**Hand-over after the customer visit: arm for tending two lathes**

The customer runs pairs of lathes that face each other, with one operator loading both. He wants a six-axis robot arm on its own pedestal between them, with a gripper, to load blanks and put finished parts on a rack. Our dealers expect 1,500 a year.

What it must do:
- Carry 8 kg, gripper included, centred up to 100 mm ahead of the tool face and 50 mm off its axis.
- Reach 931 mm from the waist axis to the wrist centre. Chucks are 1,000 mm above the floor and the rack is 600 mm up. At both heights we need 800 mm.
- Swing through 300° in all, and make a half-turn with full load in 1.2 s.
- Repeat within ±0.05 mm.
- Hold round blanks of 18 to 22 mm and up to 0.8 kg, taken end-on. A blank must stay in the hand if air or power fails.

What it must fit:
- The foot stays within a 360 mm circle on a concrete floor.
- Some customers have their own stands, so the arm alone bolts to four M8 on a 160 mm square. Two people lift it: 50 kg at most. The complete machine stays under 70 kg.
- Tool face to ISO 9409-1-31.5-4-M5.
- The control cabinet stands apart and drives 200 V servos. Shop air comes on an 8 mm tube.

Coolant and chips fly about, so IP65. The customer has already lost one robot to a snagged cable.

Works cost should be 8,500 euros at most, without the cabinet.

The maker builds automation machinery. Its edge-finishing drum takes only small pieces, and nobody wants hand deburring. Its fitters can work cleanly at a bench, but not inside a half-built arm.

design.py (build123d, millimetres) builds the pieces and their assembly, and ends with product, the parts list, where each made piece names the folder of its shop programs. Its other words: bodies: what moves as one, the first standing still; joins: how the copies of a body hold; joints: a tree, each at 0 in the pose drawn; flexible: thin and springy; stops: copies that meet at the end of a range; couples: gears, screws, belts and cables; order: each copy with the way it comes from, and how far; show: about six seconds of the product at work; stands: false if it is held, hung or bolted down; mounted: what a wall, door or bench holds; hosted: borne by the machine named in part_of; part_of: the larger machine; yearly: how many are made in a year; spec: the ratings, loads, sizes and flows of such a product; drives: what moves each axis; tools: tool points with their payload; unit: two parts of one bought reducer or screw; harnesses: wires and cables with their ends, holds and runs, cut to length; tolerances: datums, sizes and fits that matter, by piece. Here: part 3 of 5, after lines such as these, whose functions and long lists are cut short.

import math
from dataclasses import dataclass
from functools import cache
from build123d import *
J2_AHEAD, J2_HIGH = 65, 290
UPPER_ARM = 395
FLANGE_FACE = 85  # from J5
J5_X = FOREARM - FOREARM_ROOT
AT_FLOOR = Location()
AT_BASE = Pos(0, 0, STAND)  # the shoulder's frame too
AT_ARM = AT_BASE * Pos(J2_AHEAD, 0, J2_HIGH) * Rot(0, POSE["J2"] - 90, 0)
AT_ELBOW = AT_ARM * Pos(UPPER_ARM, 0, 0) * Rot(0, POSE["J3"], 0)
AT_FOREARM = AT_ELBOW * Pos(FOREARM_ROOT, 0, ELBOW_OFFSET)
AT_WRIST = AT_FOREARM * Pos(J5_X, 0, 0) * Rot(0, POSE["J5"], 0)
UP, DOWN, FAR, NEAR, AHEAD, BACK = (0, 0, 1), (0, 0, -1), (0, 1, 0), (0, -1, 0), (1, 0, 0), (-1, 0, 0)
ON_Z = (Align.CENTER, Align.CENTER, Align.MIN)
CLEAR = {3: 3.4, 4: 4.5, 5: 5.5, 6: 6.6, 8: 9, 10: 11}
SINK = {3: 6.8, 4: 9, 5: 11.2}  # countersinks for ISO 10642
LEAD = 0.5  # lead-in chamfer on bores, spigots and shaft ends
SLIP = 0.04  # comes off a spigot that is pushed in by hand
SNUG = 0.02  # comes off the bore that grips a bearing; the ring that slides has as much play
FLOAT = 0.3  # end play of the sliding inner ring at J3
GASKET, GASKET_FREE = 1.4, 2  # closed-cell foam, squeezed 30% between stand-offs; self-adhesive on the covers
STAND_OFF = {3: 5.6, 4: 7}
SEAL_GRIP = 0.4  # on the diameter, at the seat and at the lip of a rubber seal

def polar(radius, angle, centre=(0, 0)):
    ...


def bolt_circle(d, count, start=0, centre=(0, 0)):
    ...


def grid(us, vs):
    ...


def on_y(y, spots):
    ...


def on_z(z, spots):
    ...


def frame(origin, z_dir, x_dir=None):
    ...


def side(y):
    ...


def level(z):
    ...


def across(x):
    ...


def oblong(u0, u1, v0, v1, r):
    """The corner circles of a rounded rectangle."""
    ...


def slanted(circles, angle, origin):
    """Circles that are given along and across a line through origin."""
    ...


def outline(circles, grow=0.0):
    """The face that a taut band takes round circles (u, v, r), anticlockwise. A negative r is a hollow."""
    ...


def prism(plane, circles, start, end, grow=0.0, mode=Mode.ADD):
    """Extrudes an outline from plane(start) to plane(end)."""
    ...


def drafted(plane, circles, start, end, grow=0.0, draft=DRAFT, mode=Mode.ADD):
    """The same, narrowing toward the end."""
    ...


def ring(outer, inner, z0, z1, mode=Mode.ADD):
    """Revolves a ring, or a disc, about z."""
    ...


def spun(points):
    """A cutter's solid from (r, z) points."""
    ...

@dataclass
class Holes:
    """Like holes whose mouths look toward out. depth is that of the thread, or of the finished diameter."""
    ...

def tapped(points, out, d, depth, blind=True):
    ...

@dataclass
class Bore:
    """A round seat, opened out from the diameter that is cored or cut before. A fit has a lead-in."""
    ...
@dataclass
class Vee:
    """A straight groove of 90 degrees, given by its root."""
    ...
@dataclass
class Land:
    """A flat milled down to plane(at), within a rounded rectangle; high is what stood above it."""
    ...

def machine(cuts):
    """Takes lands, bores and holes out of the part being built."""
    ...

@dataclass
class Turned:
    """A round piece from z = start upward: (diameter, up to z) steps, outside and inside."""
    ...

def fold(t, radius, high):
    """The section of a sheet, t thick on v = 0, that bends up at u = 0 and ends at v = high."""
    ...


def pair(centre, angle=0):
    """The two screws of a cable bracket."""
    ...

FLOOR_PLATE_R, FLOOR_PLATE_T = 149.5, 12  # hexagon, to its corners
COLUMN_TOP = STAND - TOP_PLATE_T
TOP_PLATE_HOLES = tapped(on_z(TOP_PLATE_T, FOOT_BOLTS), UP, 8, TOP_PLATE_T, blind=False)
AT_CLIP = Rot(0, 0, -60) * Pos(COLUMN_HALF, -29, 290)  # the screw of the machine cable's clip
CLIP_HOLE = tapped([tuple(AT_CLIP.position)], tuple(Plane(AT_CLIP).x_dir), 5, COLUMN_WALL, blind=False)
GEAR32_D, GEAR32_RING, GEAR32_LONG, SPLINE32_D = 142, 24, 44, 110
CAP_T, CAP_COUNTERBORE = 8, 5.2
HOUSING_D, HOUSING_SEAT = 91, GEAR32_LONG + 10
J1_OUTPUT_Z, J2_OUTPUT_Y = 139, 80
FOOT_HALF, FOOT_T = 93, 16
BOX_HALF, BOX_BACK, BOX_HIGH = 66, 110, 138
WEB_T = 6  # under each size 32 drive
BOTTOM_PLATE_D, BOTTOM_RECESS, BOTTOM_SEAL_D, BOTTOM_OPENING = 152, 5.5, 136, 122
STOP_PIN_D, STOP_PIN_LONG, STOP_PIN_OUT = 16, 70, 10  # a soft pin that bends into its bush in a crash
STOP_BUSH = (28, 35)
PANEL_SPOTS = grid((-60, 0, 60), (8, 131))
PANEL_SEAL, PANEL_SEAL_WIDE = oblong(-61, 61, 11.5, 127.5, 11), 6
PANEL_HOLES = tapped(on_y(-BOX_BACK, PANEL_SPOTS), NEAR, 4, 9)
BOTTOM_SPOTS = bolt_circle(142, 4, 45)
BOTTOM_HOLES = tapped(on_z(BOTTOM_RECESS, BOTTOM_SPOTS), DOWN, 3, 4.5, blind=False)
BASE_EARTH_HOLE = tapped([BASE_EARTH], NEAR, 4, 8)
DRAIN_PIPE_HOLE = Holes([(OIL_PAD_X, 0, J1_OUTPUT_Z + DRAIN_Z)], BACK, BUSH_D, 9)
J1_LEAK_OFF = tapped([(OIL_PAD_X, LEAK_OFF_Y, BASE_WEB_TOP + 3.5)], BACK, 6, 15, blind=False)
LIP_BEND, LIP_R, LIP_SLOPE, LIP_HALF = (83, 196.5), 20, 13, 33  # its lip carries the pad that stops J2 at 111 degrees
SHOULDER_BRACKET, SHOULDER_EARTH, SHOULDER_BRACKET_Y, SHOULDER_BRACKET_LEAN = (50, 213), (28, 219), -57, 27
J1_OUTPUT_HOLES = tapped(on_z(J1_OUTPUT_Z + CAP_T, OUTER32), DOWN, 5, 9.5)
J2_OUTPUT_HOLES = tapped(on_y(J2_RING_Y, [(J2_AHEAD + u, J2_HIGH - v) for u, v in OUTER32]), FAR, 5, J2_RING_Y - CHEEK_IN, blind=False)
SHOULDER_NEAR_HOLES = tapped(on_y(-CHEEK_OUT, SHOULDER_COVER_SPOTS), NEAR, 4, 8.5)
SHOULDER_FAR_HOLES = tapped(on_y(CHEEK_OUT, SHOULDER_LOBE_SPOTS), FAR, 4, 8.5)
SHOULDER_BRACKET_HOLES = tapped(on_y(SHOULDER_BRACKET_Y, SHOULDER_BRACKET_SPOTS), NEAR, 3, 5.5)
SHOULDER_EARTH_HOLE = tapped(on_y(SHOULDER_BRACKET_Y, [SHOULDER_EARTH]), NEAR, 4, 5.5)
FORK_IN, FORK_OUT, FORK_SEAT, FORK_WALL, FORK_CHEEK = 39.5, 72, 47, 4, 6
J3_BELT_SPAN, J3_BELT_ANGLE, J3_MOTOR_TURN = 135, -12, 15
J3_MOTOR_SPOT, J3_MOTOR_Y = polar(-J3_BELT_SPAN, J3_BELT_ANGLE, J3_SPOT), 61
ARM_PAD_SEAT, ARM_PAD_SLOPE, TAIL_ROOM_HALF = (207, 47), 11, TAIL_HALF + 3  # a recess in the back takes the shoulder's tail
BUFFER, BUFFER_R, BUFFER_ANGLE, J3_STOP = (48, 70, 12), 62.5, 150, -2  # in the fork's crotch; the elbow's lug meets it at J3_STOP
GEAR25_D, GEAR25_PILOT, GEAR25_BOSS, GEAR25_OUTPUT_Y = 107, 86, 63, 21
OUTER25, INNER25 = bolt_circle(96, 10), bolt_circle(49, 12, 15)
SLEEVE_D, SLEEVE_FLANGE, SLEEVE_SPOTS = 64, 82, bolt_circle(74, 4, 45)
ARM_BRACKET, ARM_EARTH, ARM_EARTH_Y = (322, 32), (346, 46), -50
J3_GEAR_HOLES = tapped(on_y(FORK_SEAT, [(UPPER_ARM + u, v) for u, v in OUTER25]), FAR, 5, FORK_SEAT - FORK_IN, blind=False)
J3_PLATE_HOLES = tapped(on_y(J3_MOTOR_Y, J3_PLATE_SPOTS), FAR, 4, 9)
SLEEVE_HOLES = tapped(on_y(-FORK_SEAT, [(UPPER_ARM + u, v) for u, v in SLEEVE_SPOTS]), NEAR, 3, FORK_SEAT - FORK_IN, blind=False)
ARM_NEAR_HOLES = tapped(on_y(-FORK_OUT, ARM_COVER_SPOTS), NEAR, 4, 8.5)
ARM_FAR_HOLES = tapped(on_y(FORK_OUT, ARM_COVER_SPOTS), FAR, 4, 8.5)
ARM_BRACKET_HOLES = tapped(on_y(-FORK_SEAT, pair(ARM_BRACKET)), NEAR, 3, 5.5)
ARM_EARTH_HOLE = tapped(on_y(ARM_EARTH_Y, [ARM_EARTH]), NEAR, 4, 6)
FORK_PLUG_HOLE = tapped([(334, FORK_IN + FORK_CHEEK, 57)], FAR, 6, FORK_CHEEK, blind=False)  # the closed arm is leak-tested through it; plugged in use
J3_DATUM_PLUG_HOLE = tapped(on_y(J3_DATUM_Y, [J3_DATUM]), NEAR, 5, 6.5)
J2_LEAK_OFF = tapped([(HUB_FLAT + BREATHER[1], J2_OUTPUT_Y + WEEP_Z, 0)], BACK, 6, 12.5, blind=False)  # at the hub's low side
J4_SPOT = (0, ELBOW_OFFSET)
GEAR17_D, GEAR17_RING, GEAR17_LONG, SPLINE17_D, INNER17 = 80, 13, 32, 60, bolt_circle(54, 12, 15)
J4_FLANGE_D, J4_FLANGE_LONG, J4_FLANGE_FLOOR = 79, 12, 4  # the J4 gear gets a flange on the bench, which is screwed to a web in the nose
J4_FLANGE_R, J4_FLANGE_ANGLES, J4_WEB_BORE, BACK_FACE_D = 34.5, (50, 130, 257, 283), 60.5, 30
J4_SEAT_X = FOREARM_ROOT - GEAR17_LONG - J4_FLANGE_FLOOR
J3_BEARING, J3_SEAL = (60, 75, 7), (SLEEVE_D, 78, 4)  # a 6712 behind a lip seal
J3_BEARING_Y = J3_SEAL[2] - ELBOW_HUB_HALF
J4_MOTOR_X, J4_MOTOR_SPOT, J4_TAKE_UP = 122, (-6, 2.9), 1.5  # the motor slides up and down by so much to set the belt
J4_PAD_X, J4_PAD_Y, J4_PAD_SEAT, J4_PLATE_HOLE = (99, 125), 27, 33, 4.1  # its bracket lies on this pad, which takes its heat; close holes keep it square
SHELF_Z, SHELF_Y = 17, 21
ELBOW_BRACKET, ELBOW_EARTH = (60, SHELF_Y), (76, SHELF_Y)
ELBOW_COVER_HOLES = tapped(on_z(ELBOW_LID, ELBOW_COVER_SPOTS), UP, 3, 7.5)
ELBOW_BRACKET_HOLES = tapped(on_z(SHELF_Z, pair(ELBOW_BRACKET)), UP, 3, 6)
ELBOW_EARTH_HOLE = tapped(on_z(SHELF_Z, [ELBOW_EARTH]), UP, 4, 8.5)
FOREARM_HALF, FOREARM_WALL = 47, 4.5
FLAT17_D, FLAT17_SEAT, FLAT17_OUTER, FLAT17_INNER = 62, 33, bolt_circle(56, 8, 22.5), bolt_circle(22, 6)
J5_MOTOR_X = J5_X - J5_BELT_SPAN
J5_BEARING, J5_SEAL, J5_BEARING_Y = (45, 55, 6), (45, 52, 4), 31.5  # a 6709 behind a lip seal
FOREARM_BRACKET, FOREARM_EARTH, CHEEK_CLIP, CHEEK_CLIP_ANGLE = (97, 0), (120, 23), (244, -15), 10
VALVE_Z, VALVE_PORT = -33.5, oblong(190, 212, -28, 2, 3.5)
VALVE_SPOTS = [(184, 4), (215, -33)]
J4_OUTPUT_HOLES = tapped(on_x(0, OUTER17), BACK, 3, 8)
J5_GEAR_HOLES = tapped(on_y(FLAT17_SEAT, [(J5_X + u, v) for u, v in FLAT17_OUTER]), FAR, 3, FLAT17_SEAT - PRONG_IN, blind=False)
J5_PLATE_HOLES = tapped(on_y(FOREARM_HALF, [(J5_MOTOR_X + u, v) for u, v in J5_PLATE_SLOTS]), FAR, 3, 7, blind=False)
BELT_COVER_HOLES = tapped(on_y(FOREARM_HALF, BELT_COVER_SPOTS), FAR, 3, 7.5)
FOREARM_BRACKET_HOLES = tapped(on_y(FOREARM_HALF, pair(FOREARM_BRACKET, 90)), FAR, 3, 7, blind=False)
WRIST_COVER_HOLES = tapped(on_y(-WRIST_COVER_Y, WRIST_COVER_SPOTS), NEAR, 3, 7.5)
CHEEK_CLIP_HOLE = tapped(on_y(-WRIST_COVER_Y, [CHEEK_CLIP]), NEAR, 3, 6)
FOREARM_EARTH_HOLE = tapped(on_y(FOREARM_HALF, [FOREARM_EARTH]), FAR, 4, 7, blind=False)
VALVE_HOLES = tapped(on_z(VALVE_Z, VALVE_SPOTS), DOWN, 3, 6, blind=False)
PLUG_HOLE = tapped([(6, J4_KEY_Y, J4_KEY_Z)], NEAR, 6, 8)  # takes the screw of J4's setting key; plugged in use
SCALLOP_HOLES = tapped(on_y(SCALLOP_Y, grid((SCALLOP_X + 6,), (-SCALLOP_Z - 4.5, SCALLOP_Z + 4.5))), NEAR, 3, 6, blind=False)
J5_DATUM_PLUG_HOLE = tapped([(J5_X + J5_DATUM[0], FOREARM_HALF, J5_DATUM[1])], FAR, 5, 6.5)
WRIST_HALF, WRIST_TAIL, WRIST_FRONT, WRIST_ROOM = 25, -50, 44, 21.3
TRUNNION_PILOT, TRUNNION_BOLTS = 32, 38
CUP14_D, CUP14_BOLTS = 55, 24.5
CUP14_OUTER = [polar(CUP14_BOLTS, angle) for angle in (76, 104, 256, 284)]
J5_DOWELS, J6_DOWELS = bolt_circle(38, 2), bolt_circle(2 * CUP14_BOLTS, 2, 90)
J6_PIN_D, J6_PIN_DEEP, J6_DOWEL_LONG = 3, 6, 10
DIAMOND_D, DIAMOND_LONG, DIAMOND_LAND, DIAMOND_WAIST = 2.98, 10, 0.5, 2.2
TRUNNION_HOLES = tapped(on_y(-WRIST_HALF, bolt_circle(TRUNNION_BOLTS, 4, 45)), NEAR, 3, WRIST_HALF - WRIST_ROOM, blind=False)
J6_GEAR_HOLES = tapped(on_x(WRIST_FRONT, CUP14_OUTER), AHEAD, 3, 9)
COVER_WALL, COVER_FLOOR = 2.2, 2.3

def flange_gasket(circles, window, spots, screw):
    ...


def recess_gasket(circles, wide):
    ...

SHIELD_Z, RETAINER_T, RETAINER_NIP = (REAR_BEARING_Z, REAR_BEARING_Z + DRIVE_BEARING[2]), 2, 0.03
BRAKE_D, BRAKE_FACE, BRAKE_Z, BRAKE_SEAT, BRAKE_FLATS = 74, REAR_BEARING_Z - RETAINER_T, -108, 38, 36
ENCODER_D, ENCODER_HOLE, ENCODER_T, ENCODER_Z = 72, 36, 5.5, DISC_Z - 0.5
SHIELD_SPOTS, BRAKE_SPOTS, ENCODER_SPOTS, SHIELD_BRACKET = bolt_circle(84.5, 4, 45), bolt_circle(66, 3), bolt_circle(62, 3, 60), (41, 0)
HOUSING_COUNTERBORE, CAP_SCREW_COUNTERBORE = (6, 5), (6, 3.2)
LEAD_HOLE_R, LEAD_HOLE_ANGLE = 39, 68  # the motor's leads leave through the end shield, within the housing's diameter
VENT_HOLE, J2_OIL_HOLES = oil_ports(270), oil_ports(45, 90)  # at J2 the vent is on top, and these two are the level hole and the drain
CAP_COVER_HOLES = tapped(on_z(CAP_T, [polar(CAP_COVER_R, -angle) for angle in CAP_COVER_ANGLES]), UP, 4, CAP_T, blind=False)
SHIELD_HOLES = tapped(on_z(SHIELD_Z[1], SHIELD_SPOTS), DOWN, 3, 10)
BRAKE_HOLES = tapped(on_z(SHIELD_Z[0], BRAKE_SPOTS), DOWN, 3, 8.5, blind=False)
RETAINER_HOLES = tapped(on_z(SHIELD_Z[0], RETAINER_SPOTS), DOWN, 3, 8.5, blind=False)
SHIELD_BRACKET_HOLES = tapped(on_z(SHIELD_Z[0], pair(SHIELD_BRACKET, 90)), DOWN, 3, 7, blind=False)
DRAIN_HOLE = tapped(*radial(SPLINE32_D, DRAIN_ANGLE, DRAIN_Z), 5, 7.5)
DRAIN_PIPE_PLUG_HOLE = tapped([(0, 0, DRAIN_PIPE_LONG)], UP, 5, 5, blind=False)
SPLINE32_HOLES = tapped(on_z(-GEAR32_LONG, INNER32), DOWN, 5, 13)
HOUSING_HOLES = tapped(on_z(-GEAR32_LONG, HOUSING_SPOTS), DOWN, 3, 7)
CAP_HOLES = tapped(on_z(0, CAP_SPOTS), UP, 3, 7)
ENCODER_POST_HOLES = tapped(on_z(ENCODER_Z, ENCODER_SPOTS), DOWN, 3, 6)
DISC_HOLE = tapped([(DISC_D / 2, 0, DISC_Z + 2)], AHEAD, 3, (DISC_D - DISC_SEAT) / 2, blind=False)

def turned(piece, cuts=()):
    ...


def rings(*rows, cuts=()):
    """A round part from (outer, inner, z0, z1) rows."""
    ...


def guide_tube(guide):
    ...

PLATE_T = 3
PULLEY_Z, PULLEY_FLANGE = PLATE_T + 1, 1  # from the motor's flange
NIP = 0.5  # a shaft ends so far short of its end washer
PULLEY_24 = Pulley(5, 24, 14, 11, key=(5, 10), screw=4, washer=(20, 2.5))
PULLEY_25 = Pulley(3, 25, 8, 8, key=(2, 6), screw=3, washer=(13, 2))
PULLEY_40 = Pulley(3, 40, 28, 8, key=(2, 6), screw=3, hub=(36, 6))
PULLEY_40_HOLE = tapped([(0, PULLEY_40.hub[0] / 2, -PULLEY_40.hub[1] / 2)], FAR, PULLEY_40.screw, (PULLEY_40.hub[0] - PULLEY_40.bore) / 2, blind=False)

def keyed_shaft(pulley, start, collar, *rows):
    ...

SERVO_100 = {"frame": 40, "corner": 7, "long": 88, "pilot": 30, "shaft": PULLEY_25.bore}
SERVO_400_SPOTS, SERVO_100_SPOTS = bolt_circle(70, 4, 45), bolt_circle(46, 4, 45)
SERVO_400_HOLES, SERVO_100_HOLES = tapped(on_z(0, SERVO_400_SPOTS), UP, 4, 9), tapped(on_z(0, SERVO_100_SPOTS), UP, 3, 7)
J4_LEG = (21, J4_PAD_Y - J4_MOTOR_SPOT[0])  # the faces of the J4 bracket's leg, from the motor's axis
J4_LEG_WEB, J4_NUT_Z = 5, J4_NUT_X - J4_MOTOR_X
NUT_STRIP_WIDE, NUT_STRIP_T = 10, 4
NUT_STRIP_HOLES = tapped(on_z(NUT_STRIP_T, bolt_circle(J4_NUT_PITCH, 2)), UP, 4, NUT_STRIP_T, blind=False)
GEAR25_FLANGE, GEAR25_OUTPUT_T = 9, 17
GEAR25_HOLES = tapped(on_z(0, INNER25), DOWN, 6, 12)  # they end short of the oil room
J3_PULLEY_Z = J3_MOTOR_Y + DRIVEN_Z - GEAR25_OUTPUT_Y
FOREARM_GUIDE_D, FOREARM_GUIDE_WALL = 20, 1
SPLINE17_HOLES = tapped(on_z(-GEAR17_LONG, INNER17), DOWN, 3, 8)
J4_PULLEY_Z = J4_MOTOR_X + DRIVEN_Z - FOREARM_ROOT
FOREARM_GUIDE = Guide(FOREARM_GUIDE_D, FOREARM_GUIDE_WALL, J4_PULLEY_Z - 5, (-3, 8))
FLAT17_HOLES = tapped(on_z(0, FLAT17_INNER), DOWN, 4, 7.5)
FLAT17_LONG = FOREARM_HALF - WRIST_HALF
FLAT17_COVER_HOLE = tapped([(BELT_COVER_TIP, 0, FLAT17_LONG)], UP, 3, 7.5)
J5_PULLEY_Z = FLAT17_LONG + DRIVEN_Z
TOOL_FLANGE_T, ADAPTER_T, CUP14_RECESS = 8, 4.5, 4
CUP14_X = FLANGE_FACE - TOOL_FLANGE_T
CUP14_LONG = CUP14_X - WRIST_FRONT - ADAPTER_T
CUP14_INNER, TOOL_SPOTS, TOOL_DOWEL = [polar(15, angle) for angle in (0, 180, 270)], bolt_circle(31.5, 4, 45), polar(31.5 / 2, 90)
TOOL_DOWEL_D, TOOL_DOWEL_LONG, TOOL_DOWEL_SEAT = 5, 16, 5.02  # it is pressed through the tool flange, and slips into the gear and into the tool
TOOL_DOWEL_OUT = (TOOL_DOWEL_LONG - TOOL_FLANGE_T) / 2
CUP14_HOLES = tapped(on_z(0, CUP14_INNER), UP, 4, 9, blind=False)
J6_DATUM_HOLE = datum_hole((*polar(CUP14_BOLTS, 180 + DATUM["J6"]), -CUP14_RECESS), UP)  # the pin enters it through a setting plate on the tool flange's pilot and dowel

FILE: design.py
def make_j4_gear_input():
    bore, collar = FOREARM_GUIDE_D + 1, J4_PULLEY_Z + PULLEY_40.long + PULLEY_40.hub[1]
    return rings((PULLEY_40.bore, bore, J4_PULLEY_Z, collar), (PULLEY_40.bore + 2, bore, collar, -6.5), (42.8, bore, -27, -19), cuts=[PULLEY_40.keyway(J4_PULLEY_Z)])


def make_forearm_guide_tube():
    return guide_tube(FOREARM_GUIDE)


def make_j5_gear_housing():
    return rings((FLAT17_D - SLIP, 48.2, FLAT17_SEAT - WRIST_HALF, FLAT17_LONG), (50, 44.2, 12, FLAT17_LONG), (50, PULLEY_25.bore + 2.1, FLAT17_LONG - 2, FLAT17_LONG),
                 cuts=[Holes(on_z(FLAT17_LONG, FLAT17_OUTER), UP, CLEAR[3], FLAT17_LONG), FLAT17_COVER_HOLE])


def make_j5_gear_output():
    return rings((48, 0, 0, 10), (8 - SLIP, 0, -3.5, 0), (44, 43, 10, 19), cuts=[FLAT17_HOLES, Holes(on_z(0, J5_DOWELS), DOWN, 4, 6.5, blind=True)])


def make_j5_gear_input():
    return keyed_shaft(PULLEY_25, 11, J5_PULLEY_Z, (42.8, 0, 13, 18.5))


def make_j6_gear_housing():
    return rings((CUP14_D - SLIP, 42.2, -CUP14_LONG, -CUP14_RECESS), (44, 36.2, -CUP14_LONG, -12),
                 cuts=[Holes(on_z(-CUP14_RECESS, CUP14_OUTER), UP, CLEAR[3], CUP14_LONG), Holes([(CUP14_BOLTS, 0, -CUP14_RECESS)], UP, 4, 8, blind=True),
                       Holes(on_z(-CUP14_LONG, J6_DOWELS), DOWN, J6_PIN_D + 0.01, J6_PIN_DEEP, blind=True), J6_DATUM_HOLE])


def make_j6_gear_output():
    return rings((42, 0, -9, 0), (36, 35, 1 - CUP14_LONG, -9),
                 cuts=[CUP14_HOLES, Bore((0, 0, 0), UP, 16, 2.5), Holes(on_z(0, [TOOL_DOWEL]), UP, TOOL_DOWEL_SEAT, TOOL_DOWEL_OUT + 1, blind=True)])


def make_j6_wave_generator():
    """z = 0 is the collar of the motor's shaft."""
    bore, wide, long = PULLEY_25.bore + SLIP, PULLEY_25.key[0], PULLEY_25.long - NIP
    with BuildPart() as cam:
        ring(16, bore, 0, long)
        ring(34.8, bore, 1.5, long)
        with Locations((bore / 2, 0)):
            Box(wide, wide + 0.02, long, align=ON_Z, mode=Mode.SUBTRACT)
    return cam.part


# ---------------------------------------------------------------- round parts of elbow and wrist
SLEEVE_FLANGE_T = 3
SLEEVE = Turned(-J3_BEARING_Y - J3_BEARING[2] - FORK_SEAT, [(J3_BEARING[0] - SNUG, -J3_BEARING_Y - FORK_SEAT + FLOAT), (SLEEVE_D - SLIP, 0), (SLEEVE_FLANGE, SLEEVE_FLANGE_T)],
                [(54, SLEEVE_FLANGE_T)])
SLEEVE_CUTS = [Holes(on_z(SLEEVE_FLANGE_T, SLEEVE_SPOTS), UP, CLEAR[3], SLEEVE_FLANGE_T)]
J3_RING = (59.5, 36, 3)  # spreads the load of the gear's screws on the elbow's web
J4_FLANGE = Turned(0, [(J4_FLANGE_D - SLIP, J4_FLANGE_LONG)], [(44, J4_FLANGE_FLOOR), (SPLINE17_D, J4_FLANGE_LONG)])
J4_FLANGE_HOLES = tapped(on_z(0, [polar(J4_FLANGE_R, angle) for angle in J4_FLANGE_ANGLES]), DOWN, 5, J4_FLANGE_LONG, blind=False)
J4_FLANGE_CUTS = [Holes(on_z(0, INNER17), DOWN, CLEAR[3], J4_FLANGE_FLOOR), J4_FLANGE_HOLES]
TRUNNION_LONG, TRUNNION_WEB, TRUNNION_TURN = 12.3, 4, 70
DRUM_D, DRUM_WIDE = 28, 6.5  # the J6 leads wind on it; a gap in it takes their clip, and a window their plugs
DRUM_END = TRUNNION_LONG + DRUM_WIDE
TRUNNION = Turned(-3, [(TRUNNION_PILOT - SLIP, 0), (J5_BEARING[0] - SNUG, TRUNNION_LONG), (DRUM_D, DRUM_END)], [(28, TRUNNION_LONG - TRUNNION_WEB), (12, DRUM_END)])
TRUNNION_CLIP_HOLE = tapped([(9.5, 0, TRUNNION_LONG)], UP, 3, TRUNNION_WEB, blind=False)
TRUNNION_CUTS = [Land(level, TRUNNION_LONG - TRUNNION_WEB - 0.5, UP, oblong(-10, 6.6, -11.5, 11.5, 6.5), DRUM_WIDE + TRUNNION_WEB + 0.5),
                 Land(level, TRUNNION_LONG, UP, oblong(3, 20, -20, 4.5, 3.2), DRUM_WIDE), TRUNNION_CLIP_HOLE,
                 Holes(on_z(TRUNNION_LONG, bolt_circle(TRUNNION_BOLTS, 4, 45 + TRUNNION_TURN)), UP, CLEAR[3], TRUNNION_LONG, countersink=SINK[3])]

ADAPTER = Turned(0, [(CUP14_D + 3, ADAPTER_T + 2)], [(SERVO_100["pilot"], ADAPTER_T), (CUP14_D, ADAPTER_T + 2)], 0.3)
ADAPTER_FLATS = 3.3  # so far it is flush with the wrist's sides, to pass between the prongs
ADAPTER_CUTS = [Holes(on_z(ADAPTER_T, CUP14_OUTER), UP, CLEAR[3], ADAPTER_T), Holes(on_z(ADAPTER_T, SERVO_100_SPOTS), UP, CLEAR[3], ADAPTER_T, countersink=SINK[3]),
                Holes(on_z(ADAPTER_T, J6_DOWELS), UP, J6_PIN_D, ADAPTER_T, reamed=True),
                *[Land(level, ADAPTER_FLATS, DOWN, slanted(oblong(WRIST_HALF, 37, -21, 21, 5.5), angle, (0, 0)), ADAPTER_FLATS) for angle in (0, 180)]]
# ISO 9409-1-31.5-4-M5: pilot 40 h8, bore 20 H7, dowel 5 H7
TOOL_FLANGE = Turned(-2, [(16 - SLIP, 0), (40 - 0.02, TOOL_FLANGE_T)], [(12, 2), (20, TOOL_FLANGE_T)], 0.3)
TOOL_HOLES = tapped(on_z(TOOL_FLANGE_T, TOOL_SPOTS), UP, 5, TOOL_FLANGE_T, blind=False)
TOOL_FLANGE_CUTS = [Holes(on_z(TOOL_FLANGE_T, CUP14_INNER), UP, CLEAR[4], TOOL_FLANGE_T, counterbore=(7.5, 4.5)), TOOL_HOLES,
                    Holes(on_z(TOOL_FLANGE_T, [TOOL_DOWEL]), UP, TOOL_DOWEL_D, TOOL_FLANGE_T, reamed=True)]


def make_elbow_sleeve():
    return turned(SLEEVE, SLEEVE_CUTS)


def make_j3_clamp_ring():
    outer, inner, t = J3_RING
    return rings((outer, inner, 0, t), cuts=[Holes(on_z(t, INNER25), UP, CLEAR[6], t)])


def make_j4_gear_flange():
    return turned(J4_FLANGE, J4_FLANGE_CUTS)


def make_wrist_trunnion():
    return turned(TRUNNION, TRUNNION_CUTS)


def make_j6_adapter():
    return turned(ADAPTER, ADAPTER_CUTS)


def make_tool_flange():
    return turned(TOOL_FLANGE, TOOL_FLANGE_CUTS)


# ---------------------------------------------------------------- panel, connector, brackets and stops
PANEL_T, BOTTOM_PLATE_T, LID_T = 2, 2, 1.5
PANEL = oblong(-BOX_HALF, BOX_HALF, 1.5, BOX_HIGH - 0.5, 6)
SOCKET_SEAT = -BOX_BACK - PANEL_T - GASKET
SOCKET_X, SOCKET_WIDE, SOCKET_DEEP, SOCKET_Z, SOCKET_FOOT, SOCKET_EAVE, SOCKET_SLANT = -18, 84, 46, 52, 18, 82, 42
SOCKET_SPOTS = grid((SOCKET_X - 31, SOCKET_X + 31), (SOCKET_FOOT + 5, 104))
SOCKET_HOLES = tapped(on_y(SOCKET_SEAT + GASKET, SOCKET_SPOTS), FAR, 4, 6 + GASKET, blind=False)
SOCKET_WINDOW = oblong(SOCKET_X - 24, SOCKET_X + 24, SOCKET_FOOT + 4, 92, 6)
AT_LID = Pos(SOCKET_X, SOCKET_SEAT - SOCKET_DEEP + SOCKET_SLANT / 2, SOCKET_EAVE + SOCKET_SLANT / 2) * Rot(45, 0, 0)
LID, LID_SPOTS = oblong(-SOCKET_WIDE / 2, SOCKET_WIDE / 2, -29, 29, 3), grid((-37.5, 37.5), (-23, 23))
LID_HOLES = tapped([(AT_LID * Pos(*spot, GASKET)).position for spot in LID_SPOTS], tuple(Plane(AT_LID).z_dir), 3, 6)
HOOD_LONG, GLAND_LONG, MACHINE_CABLE_D = 28, 12, 14
AIR_SPOTS, UNION_D, UNION_LONG = [(SOCKET_X - 27, SOCKET_SEAT - 30), (SOCKET_X - 9, SOCKET_SEAT - 30)], 12, 18
UNION_HOLES = tapped(on_z(SOCKET_FOOT, AIR_SPOTS), DOWN, UNION_D, 6, blind=False)
BRACKET_T, BRACKET_HIGH, BRACKET_TONGUE, BRACKET_FOLD = 2, 33, 10, 4
TIE_SLOT, TIE_SLOTS_HIGH = (4, 2.5), (10, 24)
CABLE_CLIP = {"d": MACHINE_CABLE_D, "t": 1.5, "wide": 14, "reach": 15, "screw": 5}
LEAD_CLIP = {"d": 4.4, "t": 0.8, "wide": 6, "reach": 7, "screw": 3}
STOP_PAD = (25, 60, 10)  # nitrile of 90 Shore A, as the elbow's buffer
SEAL_WASHER_T = 1  # under the J4 bracket's screws, and those of shoulder and arm covers, which stand too near the bores for the gasket to ring them
LUG_T = 1  # an earth wire's ring terminal


def make_panel():
    with BuildPart() as panel:
        with BuildSketch():
            add(outline(PANEL))
            add(outline(SOCKET_WINDOW), mode=Mode.SUBTRACT)
            with Locations(PANEL_SPOTS + SOCKET_SPOTS):
                Circle(CLEAR[4] / 2, mode=Mode.SUBTRACT)
        extrude(amount=PANEL_T)
    return panel.part


def make_panel_gasket():
    return recess_gasket(PANEL_SEAL, PANEL_SEAL_WIDE)


def make_connector_gasket():
    return flange_gasket(oblong(SOCKET_X - SOCKET_WIDE / 2, SOCKET_X + SOCKET_WIDE / 2, SOCKET_FOOT, SOCKET_EAVE + SOCKET_SLANT, 2), SOCKET_WINDOW, SOCKET_SPOTS, 4)


def make_lid_gasket():
    return flange_gasket(LID, oblong(-33, 33, -21, 21, 3), LID_SPOTS, 3)


def make_bottom_gasket():
    return recess_gasket([(0, 0, BOTTOM_SEAL_D / 2)], (BOTTOM_SEAL_D - BOTTOM_OPENING) / 2)


def make_bottom_plate():
    return rings((BOTTOM_PLATE_D, 0, 0, BOTTOM_PLATE_T), cuts=[Holes(on_z(0, BOTTOM_SPOTS), DOWN, CLEAR[3], BOTTOM_PLATE_T)])


def make_connector_housing():
    back, floor, ridge = SOCKET_SEAT - SOCKET_DEEP, SOCKET_FOOT + UNION_HOLES.depth, SOCKET_EAVE + SOCKET_SLANT
    with BuildPart() as housing:
        with BuildSketch(across(SOCKET_X)):
            Polygon((back, SOCKET_FOOT), (SOCKET_SEAT, SOCKET_FOOT), (SOCKET_SEAT, ridge), (back + SOCKET_SLANT, ridge), (back, SOCKET_EAVE), align=None)
        extrude(amount=SOCKET_WIDE / 2, both=True)
        with BuildSketch(across(SOCKET_X)):
            Polygon((back + 3, floor), (SOCKET_SEAT - 6, floor), (SOCKET_SEAT - 6, ridge), (back + 3, ridge), align=None)
        extrude(amount=SOCKET_WIDE / 2 - 8, both=True, mode=Mode.SUBTRACT)
        prism(side, SOCKET_WINDOW, SOCKET_SEAT, SOCKET_SEAT - 6, mode=Mode.SUBTRACT)
        with Locations((SOCKET_X, back, SOCKET_Z)):
            Box(46, 8, 28, mode=Mode.SUBTRACT)
        for holes in (SOCKET_HOLES, LID_HOLES):
            with Locations([frame(point, holes.out) * Pos(0, 0, -GASKET) for point in holes.points]):
                Cylinder(STAND_OFF[holes.d] / 2, 2 * GASKET)
        machine([SOCKET_HOLES, LID_HOLES, UNION_HOLES])
    return housing.part


def make_connector_lid():
    with BuildPart() as lid:
        with BuildSketch():
            add(outline(LID))
            with Locations(LID_SPOTS):
                Circle(CLEAR[3] / 2, mode=Mode.SUBTRACT)
        extrude(amount=LID_T)
    return lid.part


def make_connector_insert():
    with BuildPart() as insert:
        prism(level, oblong(-23, 23, -14, 14, 0.5), -5, 10)
        prism(level, oblong(-26, 26, -16, 16, 2), 0, 2)
    return insert.part


def make_connector_hood():
    with BuildPart() as hood:
        drafted(level, oblong(-30, 30, -20, 20, 7), 0, HOOD_LONG, draft=0.08)
        fillet(hood.edges().group_by(Axis.Z)[-1], 3)
        with BuildSketch(level(HOOD_LONG)):
            RegularPolygon(14, 6)
        extrude(amount=5)
        ring(21, 0, HOOD_LONG, HOOD_LONG + GLAND_LONG)
        for way in (-1, 1):
            prism(across, oblong(-16, 16, 0.5, 20, 4), way * 27, way * 35)  # locking levers
        prism(level, oblong(-26, 26, -16, 16, 2), 0, 10, mode=Mode.SUBTRACT)
    return hood.part


def make_air_union():
    with BuildPart() as union:
        ring(UNION_D, 4, -UNION_LONG, UNION_HOLES.depth)
        with BuildSketch():
            RegularPolygon(8.5, 6)
            Circle(UNION_D / 2, mode=Mode.SUBTRACT)
        extrude(amount=-4)
    return union.part


def bracket_foot():
    with BuildSketch() as foot:
        RectangleRounded(7, 20, 1.5)
        Rectangle(BRACKET_FOLD, BRACKET_TONGUE, align=(Align.MIN, Align.CENTER))
        with Locations(pair((0, 0), 90)):
            Circle(CLEAR[3] / 2, mode=Mode.SUBTRACT)
    return foot.sketch


def make_cable_bracket():
    with BuildPart() as bracket:
        extrude(bracket_foot(), BRACKET_T)
        extrude(Plane((BRACKET_FOLD, 0, 0), AHEAD, NEAR) * fold(BRACKET_T, BRACKET_T, BRACKET_HIGH), BRACKET_TONGUE / 2, both=True)
        with BuildSketch(across(BRACKET_FOLD)):
            with Locations(grid((0,), TIE_SLOTS_HIGH)):
                Rectangle(*TIE_SLOT)
        extrude(amount=2 * BRACKET_T, mode=Mode.SUBTRACT)
    return bracket.part


def clip_eye(size):
    return -size["reach"], 0, size["d"] / 2 + size["t"]


def p_clip(size):
    """Its screw stands on the origin, and its eye lies along y."""
    (x, _, z), half = clip_eye(size), size["wide"] / 2
    with BuildPart() as clip:
        with BuildSketch():
            Circle(half)
            Rectangle(size["reach"], size["wide"], align=(Align.MAX, Align.CENTER))
        extrude(amount=size["t"])
        prism(side, [(x, z, z)], -half, half)
        prism(side, [(x, z, size["d"] / 2)], -half, half, mode=Mode.SUBTRACT)
        machine([Holes([(0, 0, size["t"])], UP, CLEAR[size["screw"]], size["t"])])
    return clip.part


def make_waist_bumper():
    return rings((STOP_BUSH[0] + SEAL_GRIP, STOP_PIN_D - SEAL_GRIP, 0, STOP_BUSH[1]))


def make_stop_pad():
    with BuildPart() as pad:
        Box(*STOP_PAD, align=ON_Z)
    return pad.part


def make_elbow_buffer():
    with BuildPart() as buffer:
        with BuildSketch():
            RectangleRounded(*BUFFER[:2], 4)
        extrude(amount=BUFFER[2])
    return buffer.part


# ---------------------------------------------------------------- valve and hand
VALVE_T, VALVE_BODY, SOLENOID_X = 14.5, oblong(156, 220, -39, 10, 2), (220, 272)
TUBE_CLIP_AT, TUBE_PITCH, TUBE_D = (216, 24, 34.5), 7, 4
FEED_D, FEED_CORE, FEED_LONG, FEED_FLANGE, FEED_FLOOR, FEED_PORT_Z = 60, 44, 30, 10, 6, 8
VALVE_TOP, VALVE_SOCKET, VALVE_FITTINGS, FITTING = VALVE_Z + 8, (195, -13), grid((205.5,), (-20, -6)), (10.5, 10)
GRIPPER, GRIPPER_SPOTS, GRIPPER_FLOOR = (76, 36, 52), grid((-20, 20), (-13, 13)), 25.5
GRIP_VALVE, GRIPPER_PORT_Z = (44, 12, 24), 27  # the valve block covers the gripper's two air ports
JAW_X, JAW_HALF, JAW_FOOT, JAW_TOP, JAW_STROKE = (5, 34), 7, GRIPPER[2] - 12, GRIPPER[2] + 2, 3
FINGER_X, FINGER_WIDE, FINGER_LONG, FINGER_FLOOR, FINGER_SPOTS = (5, 35), 25, 45, 8, [(20, 0), (29, 0)]
BLANK_D = 20
CENTRING_D, CENTRING_DEEP, GRIPPER_SLEEVES = 6, 2, GRIPPER_SPOTS[::3]  # sleeves round the screws locate gripper and fingers
GRIPPER_HOLES = tapped(on_z(FEED_LONG, GRIPPER_SPOTS), UP, 4, FEED_FLANGE, blind=False)
JAW_HOLES = tapped(on_z(JAW_TOP, FINGER_SPOTS), UP, 4, 9.5)


def centring_seats(z, spots, out):
    return Holes(on_z(z, spots), out, CENTRING_D, CENTRING_DEEP, blind=True, reamed=True)


VEE_ROOT = BLANK_D / math.sqrt(2)
FINGER_CUTS = [Holes(on_z(FINGER_LONG, FINGER_SPOTS), UP, CLEAR[4], FINGER_LONG, counterbore=(7.5, FINGER_LONG - FINGER_FLOOR)), centring_seats(0, FINGER_SPOTS, DOWN),
               Vee((VEE_ROOT, 0, 0), (VEE_ROOT, 0, FINGER_LONG), BACK, VEE_ROOT - FINGER_X[0])]


def make_valve():
    """Its port block reaches through the forearm's floor; hoses and plug go onto it before it is screwed on."""
    with BuildPart() as valve:
        prism(level, VALVE_BODY, VALVE_Z - GASKET, VALVE_Z - VALVE_T)
        prism(level, VALVE_PORT, VALVE_Z - GASKET, VALVE_TOP, -0.3)
        for place in VALVE_FITTINGS:
            prism(level, [(*place, FITTING[0] / 2)], VALVE_TOP, VALVE_TOP + FITTING[1])
        with Locations((*VALVE_SOCKET, VALVE_TOP)):
            Box(5.3, 18.1, 9.4, mode=Mode.SUBTRACT)
        for place in VALVE_SPOTS:
            prism(level, [(*place, STAND_OFF[3] / 2)], VALVE_Z - GASKET, VALVE_Z)
        machine([Holes(on_z(VALVE_Z, VALVE_SPOTS), UP, CLEAR[3], VALVE_T), Holes(on_z(VALVE_TOP + FITTING[1], VALVE_FITTINGS), UP, 4, 14, blind=True)])
    return valve.part


def make_valve_gasket():
    return flange_gasket(VALVE_BODY, VALVE_PORT, VALVE_SPOTS, 3)


def make_solenoid():
    with BuildPart() as solenoid:
        prism(across, oblong(-47, -31, VALVE_Z - 19, VALVE_Z - 1.5, 2), *SOLENOID_X)
    return solenoid.part


def make_tube_clip():
    with BuildPart() as clip:
        Box(18, 10, 9, align=ON_Z)
        machine([Holes(on_y(5, [(way * TUBE_PITCH / 2, 5) for way in (-1, 1)]), FAR, TUBE_D, 10)])
    return clip.part


def make_feed_rotor():
    return rings((20 - SLIP, 0, -4, 0), (FEED_CORE, 0, 0, FEED_LONG), (FEED_D, 0, FEED_LONG - FEED_FLANGE, FEED_LONG),
                 cuts=[Holes(on_z(FEED_LONG, TOOL_SPOTS), UP, CLEAR[5], FEED_LONG, counterbore=(9.5, FEED_LONG - FEED_FLOOR)), GRIPPER_HOLES,
                       Holes(on_z(0, [TOOL_DOWEL]), DOWN, TOOL_DOWEL_SEAT, TOOL_DOWEL_OUT + 1, blind=True), centring_seats(FEED_LONG, GRIPPER_SLEEVES, UP)])


def make_feed_ring():
    """Its torque pin plugs into the J6 gear's housing."""
    with BuildPart() as stator:
        ring(FEED_D, FEED_CORE + 0.1, 1, FEED_LONG - FEED_FLANGE - 0.5)
        prism(level, [(CUP14_BOLTS, 0, 2)], 1, -TOOL_FLANGE_T - CUP14_RECESS - 6)
    return stator.part


def make_gripper_body():
    with BuildPart() as gripper:
        Box(*GRIPPER, align=ON_Z)
        chamfer(gripper.edges().filter_by(Axis.Z), 2)
        with Locations([(way * sum(JAW_X) / 2, 0, JAW_FOOT) for way in (-1, 1)]):
            way_long = JAW_X[1] - JAW_X[0] + 2 * JAW_STROKE
            Box(way_long, 2 * JAW_HALF + 0.1, JAW_TOP - JAW_FOOT, align=ON_Z, mode=Mode.SUBTRACT)
            Box(way_long, 2 * JAW_HALF + 4.1, 5.1, align=ON_Z, mode=Mode.SUBTRACT)
        machine([Holes(on_z(GRIPPER[2], GRIPPER_SPOTS), UP, CLEAR[4], GRIPPER[2], counterbore=(7.4, GRIPPER[2] - GRIPPER_FLOOR)),
                 centring_seats(0, GRIPPER_SLEEVES, DOWN)])
    return gripper.part


def make_grip_valve():
    """It traps the closing air if a tube tears; air in the opening way lifts its check valve. Its pressure switch shares the jaw sensor's lead."""
    with BuildPart() as block:
        with Locations((0, GRIPPER[1] / 2, GRIPPER_PORT_Z)):
            Box(*GRIP_VALVE, align=(Align.CENTER, Align.MIN, Align.CENTER))
    return block.part


def make_gripper_jaw():
    with BuildPart() as jaw:
        with Locations((sum(JAW_X) / 2, 0, JAW_FOOT + 0.05)):
            Box(JAW_X[1] - JAW_X[0], 2 * JAW_HALF, JAW_TOP - JAW_FOOT - 0.05, align=ON_Z)
            Box(JAW_X[1] - JAW_X[0], 2 * JAW_HALF + 4, 5, align=ON_Z)
        machine([JAW_HOLES, centring_seats(JAW_TOP, FINGER_SPOTS, UP)])
    return jaw.part


def make_finger():
    with BuildPart() as finger:
        with Locations((sum(FINGER_X) / 2, 0)):
            Box(FINGER_X[1] - FINGER_X[0], FINGER_WIDE, FINGER_LONG, align=ON_Z)
        machine(FINGER_CUTS)
    return finger.part


# ---------------------------------------------------------------- standard parts
CAP_HEAD, KEY = {3: 5.5, 4: 7, 5: 8.5, 6: 10, 8: 13, 10: 16}, {3: 2.5, 4: 3, 5: 4, 6: 5, 8: 6, 10: 8}
WASHER_T = {8: 1.6, 10: 2}
STANDARD = {"Cap": "ISO4762", "Button": "ISO7380", "Countersunk": "ISO10642", "Set": "ISO4026"}


@cache
def screw(name):
    kind, (d, long) = name.split()[0], map(int, name.split("M")[-1].split("x"))
    with BuildPart() as bolt:
        ring(d, 0, -long, 0)
        top = {"Cap": d, "Button": 0.55 * d}.get(kind, 0)
        if kind == "Cap":
            ring(CAP_HEAD[d], 0, 0, top)
        if kind == "Button":
            add(spun([(0, 0), (0.95 * d, 0), (0.87 * d, 0.22 * d), (0.42 * d, top), (0, top)]))
        if kind == "Countersunk":
            add(spun([(0, 0), (1.12 * d, 0), (d / 2, -0.62 * d), (0, -0.62 * d)]))
        with BuildSketch(level(top)):
            RegularPolygon(KEY[d] / (2 if kind == "Cap" else 3), 6, major_radius=False)
        extrude(amount=-0.4 * d, mode=Mode.SUBTRACT)
    return bolt.part


def dowel(d, long):
    with BuildPart() as pin:
        Cylinder(d / 2, long, align=ON_Z)
        chamfer(pin.edges().filter_by(GeomType.CIRCLE), d / 10)
    return pin.part


def make_j6_diamond_pin():
    """A round shank under z = 0, and a head that bears only on two lands, toward +x and -x."""
    r, half = J6_PIN_D / 2, DIAMOND_LAND / 2
    with BuildPart() as pin:
        Cylinder(DIAMOND_D / 2, DIAMOND_LONG, align=ON_Z)
        chamfer(pin.edges().sort_by(Axis.Z)[-1], LEAD)
        with BuildSketch():
            Polygon((r, -half), (r, half), (0, DIAMOND_WAIST / 2), (-r, half), (-r, -half), (0, -DIAMOND_WAIST / 2), align=None)
        extrude(amount=DIAMOND_LONG, mode=Mode.INTERSECT)
        ring(J6_PIN_D, 0, -J6_PIN_DEEP, 0)
        chamfer(pin.edges().sort_by(Axis.Z)[0], J6_PIN_D / 10)
    return pin.part


def make_centring_sleeve():
    return rings((CENTRING_D, 4.2, -CENTRING_DEEP, CENTRING_DEEP))


def make_seal_washer():
    return rings((7, 4, 0, SEAL_WASHER_T))


def make_washer():
    return rings((16, 8.4, 0, WASHER_T[8]))


def make_floor_anchor():
    return screw(f"Cap screw M10x{FLOOR_PLATE_T + WASHER_T[10]}")


def make_anchor_washer():
    return rings((20, 10.5, 0, WASHER_T[10]))


# ---------------------------------------------------------------- where the units stand
GEAR32_AT = [AT_BASE * Pos(0, 0, J1_OUTPUT_Z), AT_BASE * frame((J2_AHEAD, J2_OUTPUT_Y, J2_HIGH), FAR)]  # what turns with the shoulder
DRIVE_AT = [GEAR32_AT[0] * Rot(0, 0, -90), AT_ARM * frame((0, J2_OUTPUT_Y, 0), FAR)]  # what stands in base and upper arm
AT_J3_GEAR = AT_ARM * frame((UPPER_ARM, GEAR25_OUTPUT_Y, 0), FAR)
AT_J3_OUTPUT = AT_ELBOW * frame((0, GEAR25_OUTPUT_Y, 0), FAR)
AT_J3_PLATE = AT_ARM * frame((J3_MOTOR_SPOT[0], J3_MOTOR_Y, J3_MOTOR_SPOT[1]), FAR) * Rot(0, 0, -J3_BELT_ANGLE)
AT_J3_MOTOR = AT_J3_PLATE * Rot(0, 0, J3_BELT_ANGLE - J3_MOTOR_TURN)
AT_J3_BEARING = AT_ELBOW * frame((0, J3_BEARING_Y, 0), FAR)
AT_J4_GEAR = AT_FOREARM * frame((0, 0, 0), AHEAD)
AT_J4_PLATE = AT_ELBOW * frame((J4_MOTOR_X, *J4_MOTOR_SPOT), AHEAD)
AT_J4_FLANGE = AT_ELBOW * frame((J4_SEAT_X, *J4_SPOT), AHEAD)
AT_NUT_STRIP = AT_J4_PLATE * frame((J4_LEG[1] - J4_LEG_WEB - NUT_STRIP_T, 0, J4_NUT_Z), AHEAD)
AT_J5_GEAR = AT_FOREARM * frame((J5_X, WRIST_HALF, 0), FAR)
AT_J5_OUTPUT = AT_WRIST * frame((0, WRIST_HALF, 0), FAR)
AT_J5_PLATE = AT_FOREARM * frame((J5_MOTOR_X, FOREARM_HALF, 0), FAR)
AT_J5_BEARING = AT_FOREARM * frame((J5_X, -J5_BEARING_Y, 0), NEAR)
AT_J6_ADAPTER, AT_J6_GEAR, AT_TOOL = (AT_WRIST * frame((x, 0, 0), AHEAD) for x in (WRIST_FRONT, CUP14_X, FLANGE_FACE))
AT_GRIPPER = AT_TOOL * Pos(0, 0, FEED_LONG)
AT_SOCKET = AT_BASE * frame((SOCKET_X, SOCKET_SEAT - SOCKET_DEEP, SOCKET_Z), NEAR)
AT_CABLE_CLIP = AT_CLIP * frame((0, 0, 0), AHEAD, NEAR)
AT_TUBE_CLIP = AT_FOREARM * Pos(TUBE_CLIP_AT) * Rot(-1.1, 0, 0)
AT_TRUNNION = AT_WRIST * frame((0, -WRIST_HALF, 0), NEAR) * Rot(0, 0, -TRUNNION_TURN)
LEAD_CLIP_AT = [AT_FOREARM * frame(*CHEEK_CLIP_HOLE.points, NEAR, UP) * Rot(0, 0, CHEEK_CLIP_ANGLE), AT_TRUNNION * Pos(*TRUNNION_CLIP_HOLE.points) * Rot(0, 0, 180)]
AT_DRAIN_PIPE = DRIVE_AT[0] * frame(*DRAIN_HOLE.points, DRAIN_HOLE.out)
BUSH_AT = [at * Pos(*polar(LEAD_HOLE_R, LEAD_HOLE_ANGLE), SHIELD_Z[0]) for at in DRIVE_AT] + [AT_BASE * frame(*DRAIN_PIPE_HOLE.points, AHEAD)]
BREATHER_AT = [at * frame(*hole.points, hole.out) for at, hole in zip([*GEAR32_AT, AT_BASE, AT_ARM], (VENT_HOLE, VENT_HOLE, J1_LEAK_OFF, J2_LEAK_OFF))]
JAW_AT = [AT_GRIPPER, AT_GRIPPER * Rot(0, 0, 180)]
SERVO_100_AT = [AT_J4_PLATE * Rot(0, 0, 90), AT_J5_PLATE * Rot(0, 0, 180), AT_J6_ADAPTER * Rot(0, 0, 180)]
# The collars of the keyed shafts, by the body that turns with each
COLLAR_24_AT = {"J3 rotor": AT_J3_PLATE * Pos(0, 0, PULLEY_Z), "J3 input": AT_J3_GEAR * Pos(0, 0, J3_PULLEY_Z)}
COLLAR_25_AT = {"J4 rotor": SERVO_100_AT[0] * Pos(0, 0, PULLEY_Z), "J5 rotor": SERVO_100_AT[1] * Pos(0, 0, PULLEY_Z), "J5 input": AT_J5_GEAR * Pos(0, 0, J5_PULLEY_Z)}
AT_J6_COLLAR = SERVO_100_AT[2] * Pos(0, 0, PULLEY_Z)
PULLEY_24_AT, PULLEY_25_AT = ([at * pulley.turned_round if "input" in body else at for body, at in collars.items()]
                              for pulley, collars in ((PULLEY_24, COLLAR_24_AT), (PULLEY_25, COLLAR_25_AT)))
AT_PULLEY_40 = AT_J4_GEAR * Pos(0, 0, J4_PULLEY_Z) * PULLEY_40.turned_round
KEY_AT = {"Key 5": [at * PULLEY_24.keyway().place() for at in COLLAR_24_AT.values()],
          "Key 2": [at * PULLEY_25.keyway().place() for at in (*COLLAR_25_AT.values(), AT_J6_COLLAR)] + [AT_J4_GEAR * PULLEY_40.keyway(J4_PULLEY_Z).place()]}
BRACKET_AT = [DRIVE_AT[0] * frame((*SHIELD_BRACKET, SHIELD_Z[0]), DOWN),
              AT_BASE * frame((SHOULDER_BRACKET[0], SHOULDER_BRACKET_Y, SHOULDER_BRACKET[1]), NEAR) * Rot(0, 0, -SHOULDER_BRACKET_LEAN),
              DRIVE_AT[1] * frame((*SHIELD_BRACKET, SHIELD_Z[0]), DOWN),
              AT_ARM * frame((ARM_BRACKET[0], -FORK_SEAT, ARM_BRACKET[1]), NEAR, DOWN),
              AT_ELBOW * frame((*ELBOW_BRACKET, SHELF_Z), UP, NEAR),
              AT_FOREARM * frame((FOREARM_BRACKET[0], FOREARM_HALF + BRACKET_T, FOREARM_BRACKET[1]), NEAR)]
STOP_PAD_AT = [AT_BASE * Pos(*on_y(0, [LIP_BEND])) * Rot(0, LIP_SLOPE, 0) * Pos(23, 0, LIP_R),
               AT_ARM * Pos(*on_y(0, [ARM_PAD_SEAT])) * Rot(0, ARM_PAD_SLOPE, 0) * Pos(-STOP_PAD[1] / 2, 0, 0) * Rot(0, 0, 90)]
AT_BUFFER = AT_ARM * Pos(UPPER_ARM, 0, 0) * Rot(0, 180 - BUFFER_ANGLE, 0) * Pos(-BUFFER_R - BUFFER[0] / 2, 0, 0)

# Each set of screws: the screw, its body, the frame and holes that it goes into, and the thickness that it clamps.
# Their threads have a dry locking and sealing patch; the earth screws are bare, and toothed lugs lock them
SCREWS = {
    "foot": ("Cap screw M8x30", "base", Pos(0, 0, COLUMN_TOP), TOP_PLATE_HOLES, FOOT_T + WASHER_T[8]),
    "clip": ("Cap screw M5x8", "base", AT_FLOOR, CLIP_HOLE, CABLE_CLIP["t"]),
    "panel": ("Button screw M4x10", "base", AT_BASE, PANEL_HOLES, PANEL_T),
    "connector": ("Button screw M4x8", "base", AT_BASE, SOCKET_HOLES, PANEL_T),
    "lid": ("Button screw M3x6", "base", AT_BASE, LID_HOLES, LID_T),
    "bottom": ("Button screw M3x6", "base", AT_BASE, BOTTOM_HOLES, BOTTOM_PLATE_T),
    "base earth": ("Button screw M4x8", "base", AT_BASE, BASE_EARTH_HOLE, LUG_T),
    "shoulder earth": ("Button screw M4x6", "shoulder", AT_BASE, SHOULDER_EARTH_HOLE, LUG_T),
    "arm earth": ("Button screw M4x6", "upper arm", AT_ARM, ARM_EARTH_HOLE, LUG_T),
    "elbow earth": ("Button screw M4x8", "elbow", AT_ELBOW, ELBOW_EARTH_HOLE, LUG_T),
    "forearm earth": ("Button screw M4x8", "forearm", AT_FOREARM, FOREARM_EARTH_HOLE, LUG_T),

    **{f"{joint} {name}": (size, body, at, holes, grip) for joint, body, at in zip(("J1", "J2"), ("base", "upper arm"), DRIVE_AT) for name, size, holes, grip in (
        ("shield", "Cap screw M3x16", SHIELD_HOLES, SHIELD_Z[1] - SHIELD_Z[0]),
        ("housing", "Cap screw M3x10", HOUSING_HOLES, HOUSING_SEAT - GEAR32_LONG - HOUSING_COUNTERBORE[1]),
        ("retainer", "Countersunk screw M3x10", RETAINER_HOLES, RETAINER_T - 0.04),
        ("brake", "Cap screw M3x16", BRAKE_HOLES, SHIELD_Z[0] - BRAKE_Z - 3),
        ("encoder", "Button screw M3x8", ENCODER_POST_HOLES, ENCODER_T - 2),
        ("bracket", "Button screw M3x6", SHIELD_BRACKET_HOLES, BRACKET_T),
        ("spline", "Cap screw M5x25", SPLINE32_HOLES, HOUSING_SEAT - GEAR32_LONG + WEB_T))},
    **{f"J{n} disc": ("Set screw M3x4", f"J{n} rotor", at, DISC_HOLE, 4 - DISC_HOLE.depth) for n, at in enumerate(DRIVE_AT, 1)},
    **{f"J{n} cap": ("Cap screw M3x10", "shoulder", at, CAP_HOLES, CAP_T - CAP_SCREW_COUNTERBORE[1]) for n, at in enumerate(GEAR32_AT, 1)},
    "J1 drain": ("Set screw M5x5", "base", AT_DRAIN_PIPE, DRAIN_PIPE_PLUG_HOLE, 0),
    "J2 housing plug": ("Set screw M5x5", "upper arm", DRIVE_AT[1], DRAIN_HOLE, -0.5),
    "J2 oil plugs": ("Set screw M6x6", "shoulder", GEAR32_AT[1], J2_OIL_HOLES, 0),
    "J1 output": ("Cap screw M5x40", "shoulder", AT_BASE, J1_OUTPUT_HOLES, CAP_T + GEAR32_RING),
    "J2 output": ("Cap screw M5x35", "shoulder", AT_BASE, J2_OUTPUT_HOLES, GEAR32_RING + CAP_T - CAP_COUNTERBORE),
    "shoulder bracket": ("Button screw M3x6", "shoulder", AT_BASE, SHOULDER_BRACKET_HOLES, BRACKET_T),
    "shoulder cable cover": ("Cap screw M4x12", "shoulder", AT_BASE, SHOULDER_NEAR_HOLES, GASKET + COVER_FLOOR + SEAL_WASHER_T),
    "shoulder gear cover": ("Cap screw M4x12", "shoulder", AT_BASE, SHOULDER_FAR_HOLES, GASKET + COVER_FLOOR + SEAL_WASHER_T),
    "cover to cap": ("Cap screw M4x12", "shoulder", GEAR32_AT[1], CAP_COVER_HOLES, GASKET + COVER_FLOOR + SEAL_WASHER_T),
    "J3 gear": ("Cap screw M5x16", "upper arm", AT_ARM, J3_GEAR_HOLES, GEAR25_FLANGE),
    "J3 output": ("Cap screw M6x20", "elbow", AT_J3_OUTPUT, GEAR25_HOLES, WEB_T + J3_RING[2]),
    "J3 motor": ("Button screw M4x10", "upper arm", AT_J3_MOTOR, SERVO_400_HOLES, PLATE_T),
    "J3 plate": ("Cap screw M4x10", "upper arm", AT_ARM, J3_PLATE_HOLES, PLATE_T),
    "sleeve": ("Button screw M3x8", "upper arm", AT_ARM, SLEEVE_HOLES, SLEEVE_FLANGE_T),
    "arm bracket": ("Button screw M3x6", "upper arm", AT_ARM, ARM_BRACKET_HOLES, BRACKET_T),
    "arm cable cover": ("Cap screw M4x12", "upper arm", AT_ARM, ARM_NEAR_HOLES, GASKET + COVER_FLOOR + SEAL_WASHER_T),
    "arm belt cover": ("Cap screw M4x12", "upper arm", AT_ARM, ARM_FAR_HOLES, GASKET + COVER_FLOOR + SEAL_WASHER_T),
    "J4 output": ("Cap screw M3x20", "forearm", AT_FOREARM, J4_OUTPUT_HOLES, GEAR17_RING),
    "J4 gear": ("Cap screw M3x10", "elbow", AT_J4_GEAR, SPLINE17_HOLES, J4_FLANGE_FLOOR),
    "J4 flange": ("Cap screw M5x16", "elbow", AT_J4_FLANGE, J4_FLANGE_HOLES, WEB_T),
    "J4 motor": ("Button screw M3x8", "elbow", SERVO_100_AT[0], SERVO_100_HOLES, PLATE_T),
    "J4 plate": ("Cap screw M4x16", "elbow", AT_NUT_STRIP, NUT_STRIP_HOLES, J4_LEG_WEB + J4_PAD_SEAT - J4_PAD_Y + SEAL_WASHER_T),
    "elbow bracket": ("Button screw M3x6", "elbow", AT_ELBOW, ELBOW_BRACKET_HOLES, BRACKET_T),
    "elbow cover": ("Cap screw M3x10", "elbow", AT_ELBOW, ELBOW_COVER_HOLES, GASKET + COVER_FLOOR),
    "J5 gear": ("Cap screw M3x20", "forearm", AT_FOREARM, J5_GEAR_HOLES, FOREARM_HALF - FLAT17_SEAT),
    "J5 output": ("Countersunk screw M4x10", "wrist", AT_J5_OUTPUT, FLAT17_HOLES, WRIST_HALF - WRIST_ROOM - 0.02),
    "J5 motor": ("Button screw M3x8", "forearm", SERVO_100_AT[1], SERVO_100_HOLES, PLATE_T),
    "J5 plate": ("Cap screw M3x10", "forearm", AT_FOREARM, J5_PLATE_HOLES, PLATE_T),
    "forearm bracket": ("Button screw M3x6", "forearm", AT_FOREARM, FOREARM_BRACKET_HOLES, BRACKET_T),
    "valve": ("Cap screw M3x20", "forearm", AT_FOREARM, VALVE_HOLES, VALVE_T),
    "wrist cover": ("Cap screw M3x10", "forearm", AT_FOREARM, WRIST_COVER_HOLES, GASKET + COVER_FLOOR),
    "forearm belt cover": ("Cap screw M3x10", "forearm", AT_FOREARM, BELT_COVER_HOLES, GASKET + COVER_FLOOR),
    "cover to gear": ("Cap screw M3x10", "forearm", AT_J5_GEAR, FLAT17_COVER_HOLE, GASKET + COVER_FLOOR),
    "trunnion": ("Countersunk screw M3x16", "wrist", AT_WRIST, TRUNNION_HOLES, TRUNNION_LONG - 0.04),
    "J6 motor": ("Countersunk screw M3x10", "wrist", SERVO_100_AT[2], SERVO_100_HOLES, ADAPTER_T - 0.04),
    "J6 gear": ("Cap screw M3x35", "wrist", AT_WRIST, J6_GEAR_HOLES, CUP14_X - CUP14_RECESS - WRIST_FRONT),
    "flange": ("Cap screw M4x10", "flange", AT_J6_GEAR, CUP14_HOLES, TOOL_FLANGE_T - 4.5),
    "tool": ("Cap screw M5x12", "flange", AT_J6_GEAR, TOOL_HOLES, FEED_FLOOR),
    "gripper": ("Cap screw M4x35", "flange", AT_TOOL, GRIPPER_HOLES, GRIPPER_FLOOR),
    **{jaw: ("Cap screw M4x16", jaw, at, JAW_HOLES, FINGER_FLOOR) for jaw, at in zip(("far jaw", "near jaw"), JAW_AT)},
    **{f"{body} pulley": (f"Countersunk screw M{pulley.screw}x10", body, at, pulley.end_hole(), NIP + pulley.washer[1] - 0.03)
       for pulley, collars in ((PULLEY_24, COLLAR_24_AT), (PULLEY_25, COLLAR_25_AT)) for body, at in collars.items()},
    "J4 input pulley": ("Set screw M3x4", "J4 input", AT_PULLEY_40, PULLEY_40_HOLE, 0),
    "cheek clip": ("Button screw M3x6", "forearm", AT_FOREARM, CHEEK_CLIP_HOLE, LEAD_CLIP["t"]),
    "trunnion clip": ("Button screw M3x6", "wrist", AT_TRUNNION, TRUNNION_CLIP_HOLE, LEAD_CLIP["t"]),
    "fork plug": ("Set screw M6x6", "upper arm", AT_ARM, FORK_PLUG_HOLE, 0),
    "plug": ("Set screw M6x6", "forearm", AT_FOREARM, PLUG_HOLE, 0),
    "scallops": ("Button screw M3x6", "forearm", AT_FOREARM, SCALLOP_HOLES, 0),
    "J3 datum": ("Set screw M5x5", "upper arm", AT_ARM, J3_DATUM_PLUG_HOLE, 0),
    "J5 datum": ("Set screw M5x5", "forearm", AT_FOREARM, J5_DATUM_PLUG_HOLE, 0),
}
SEALED_SCREWS = ["shoulder cable cover", "shoulder gear cover", "cover to cap", "arm cable cover", "arm belt cover", "J4 plate"]
SCREW_SIZES = sorted({size for size, *_ in SCREWS.values()})


def heads(*keys):
    """Where the heads of those sets bear."""
    return [at * frame(point, holes.out) * Pos(0, 0, grip) for _, _, at, holes, grip in map(SCREWS.get, keys) for point in holes.points]
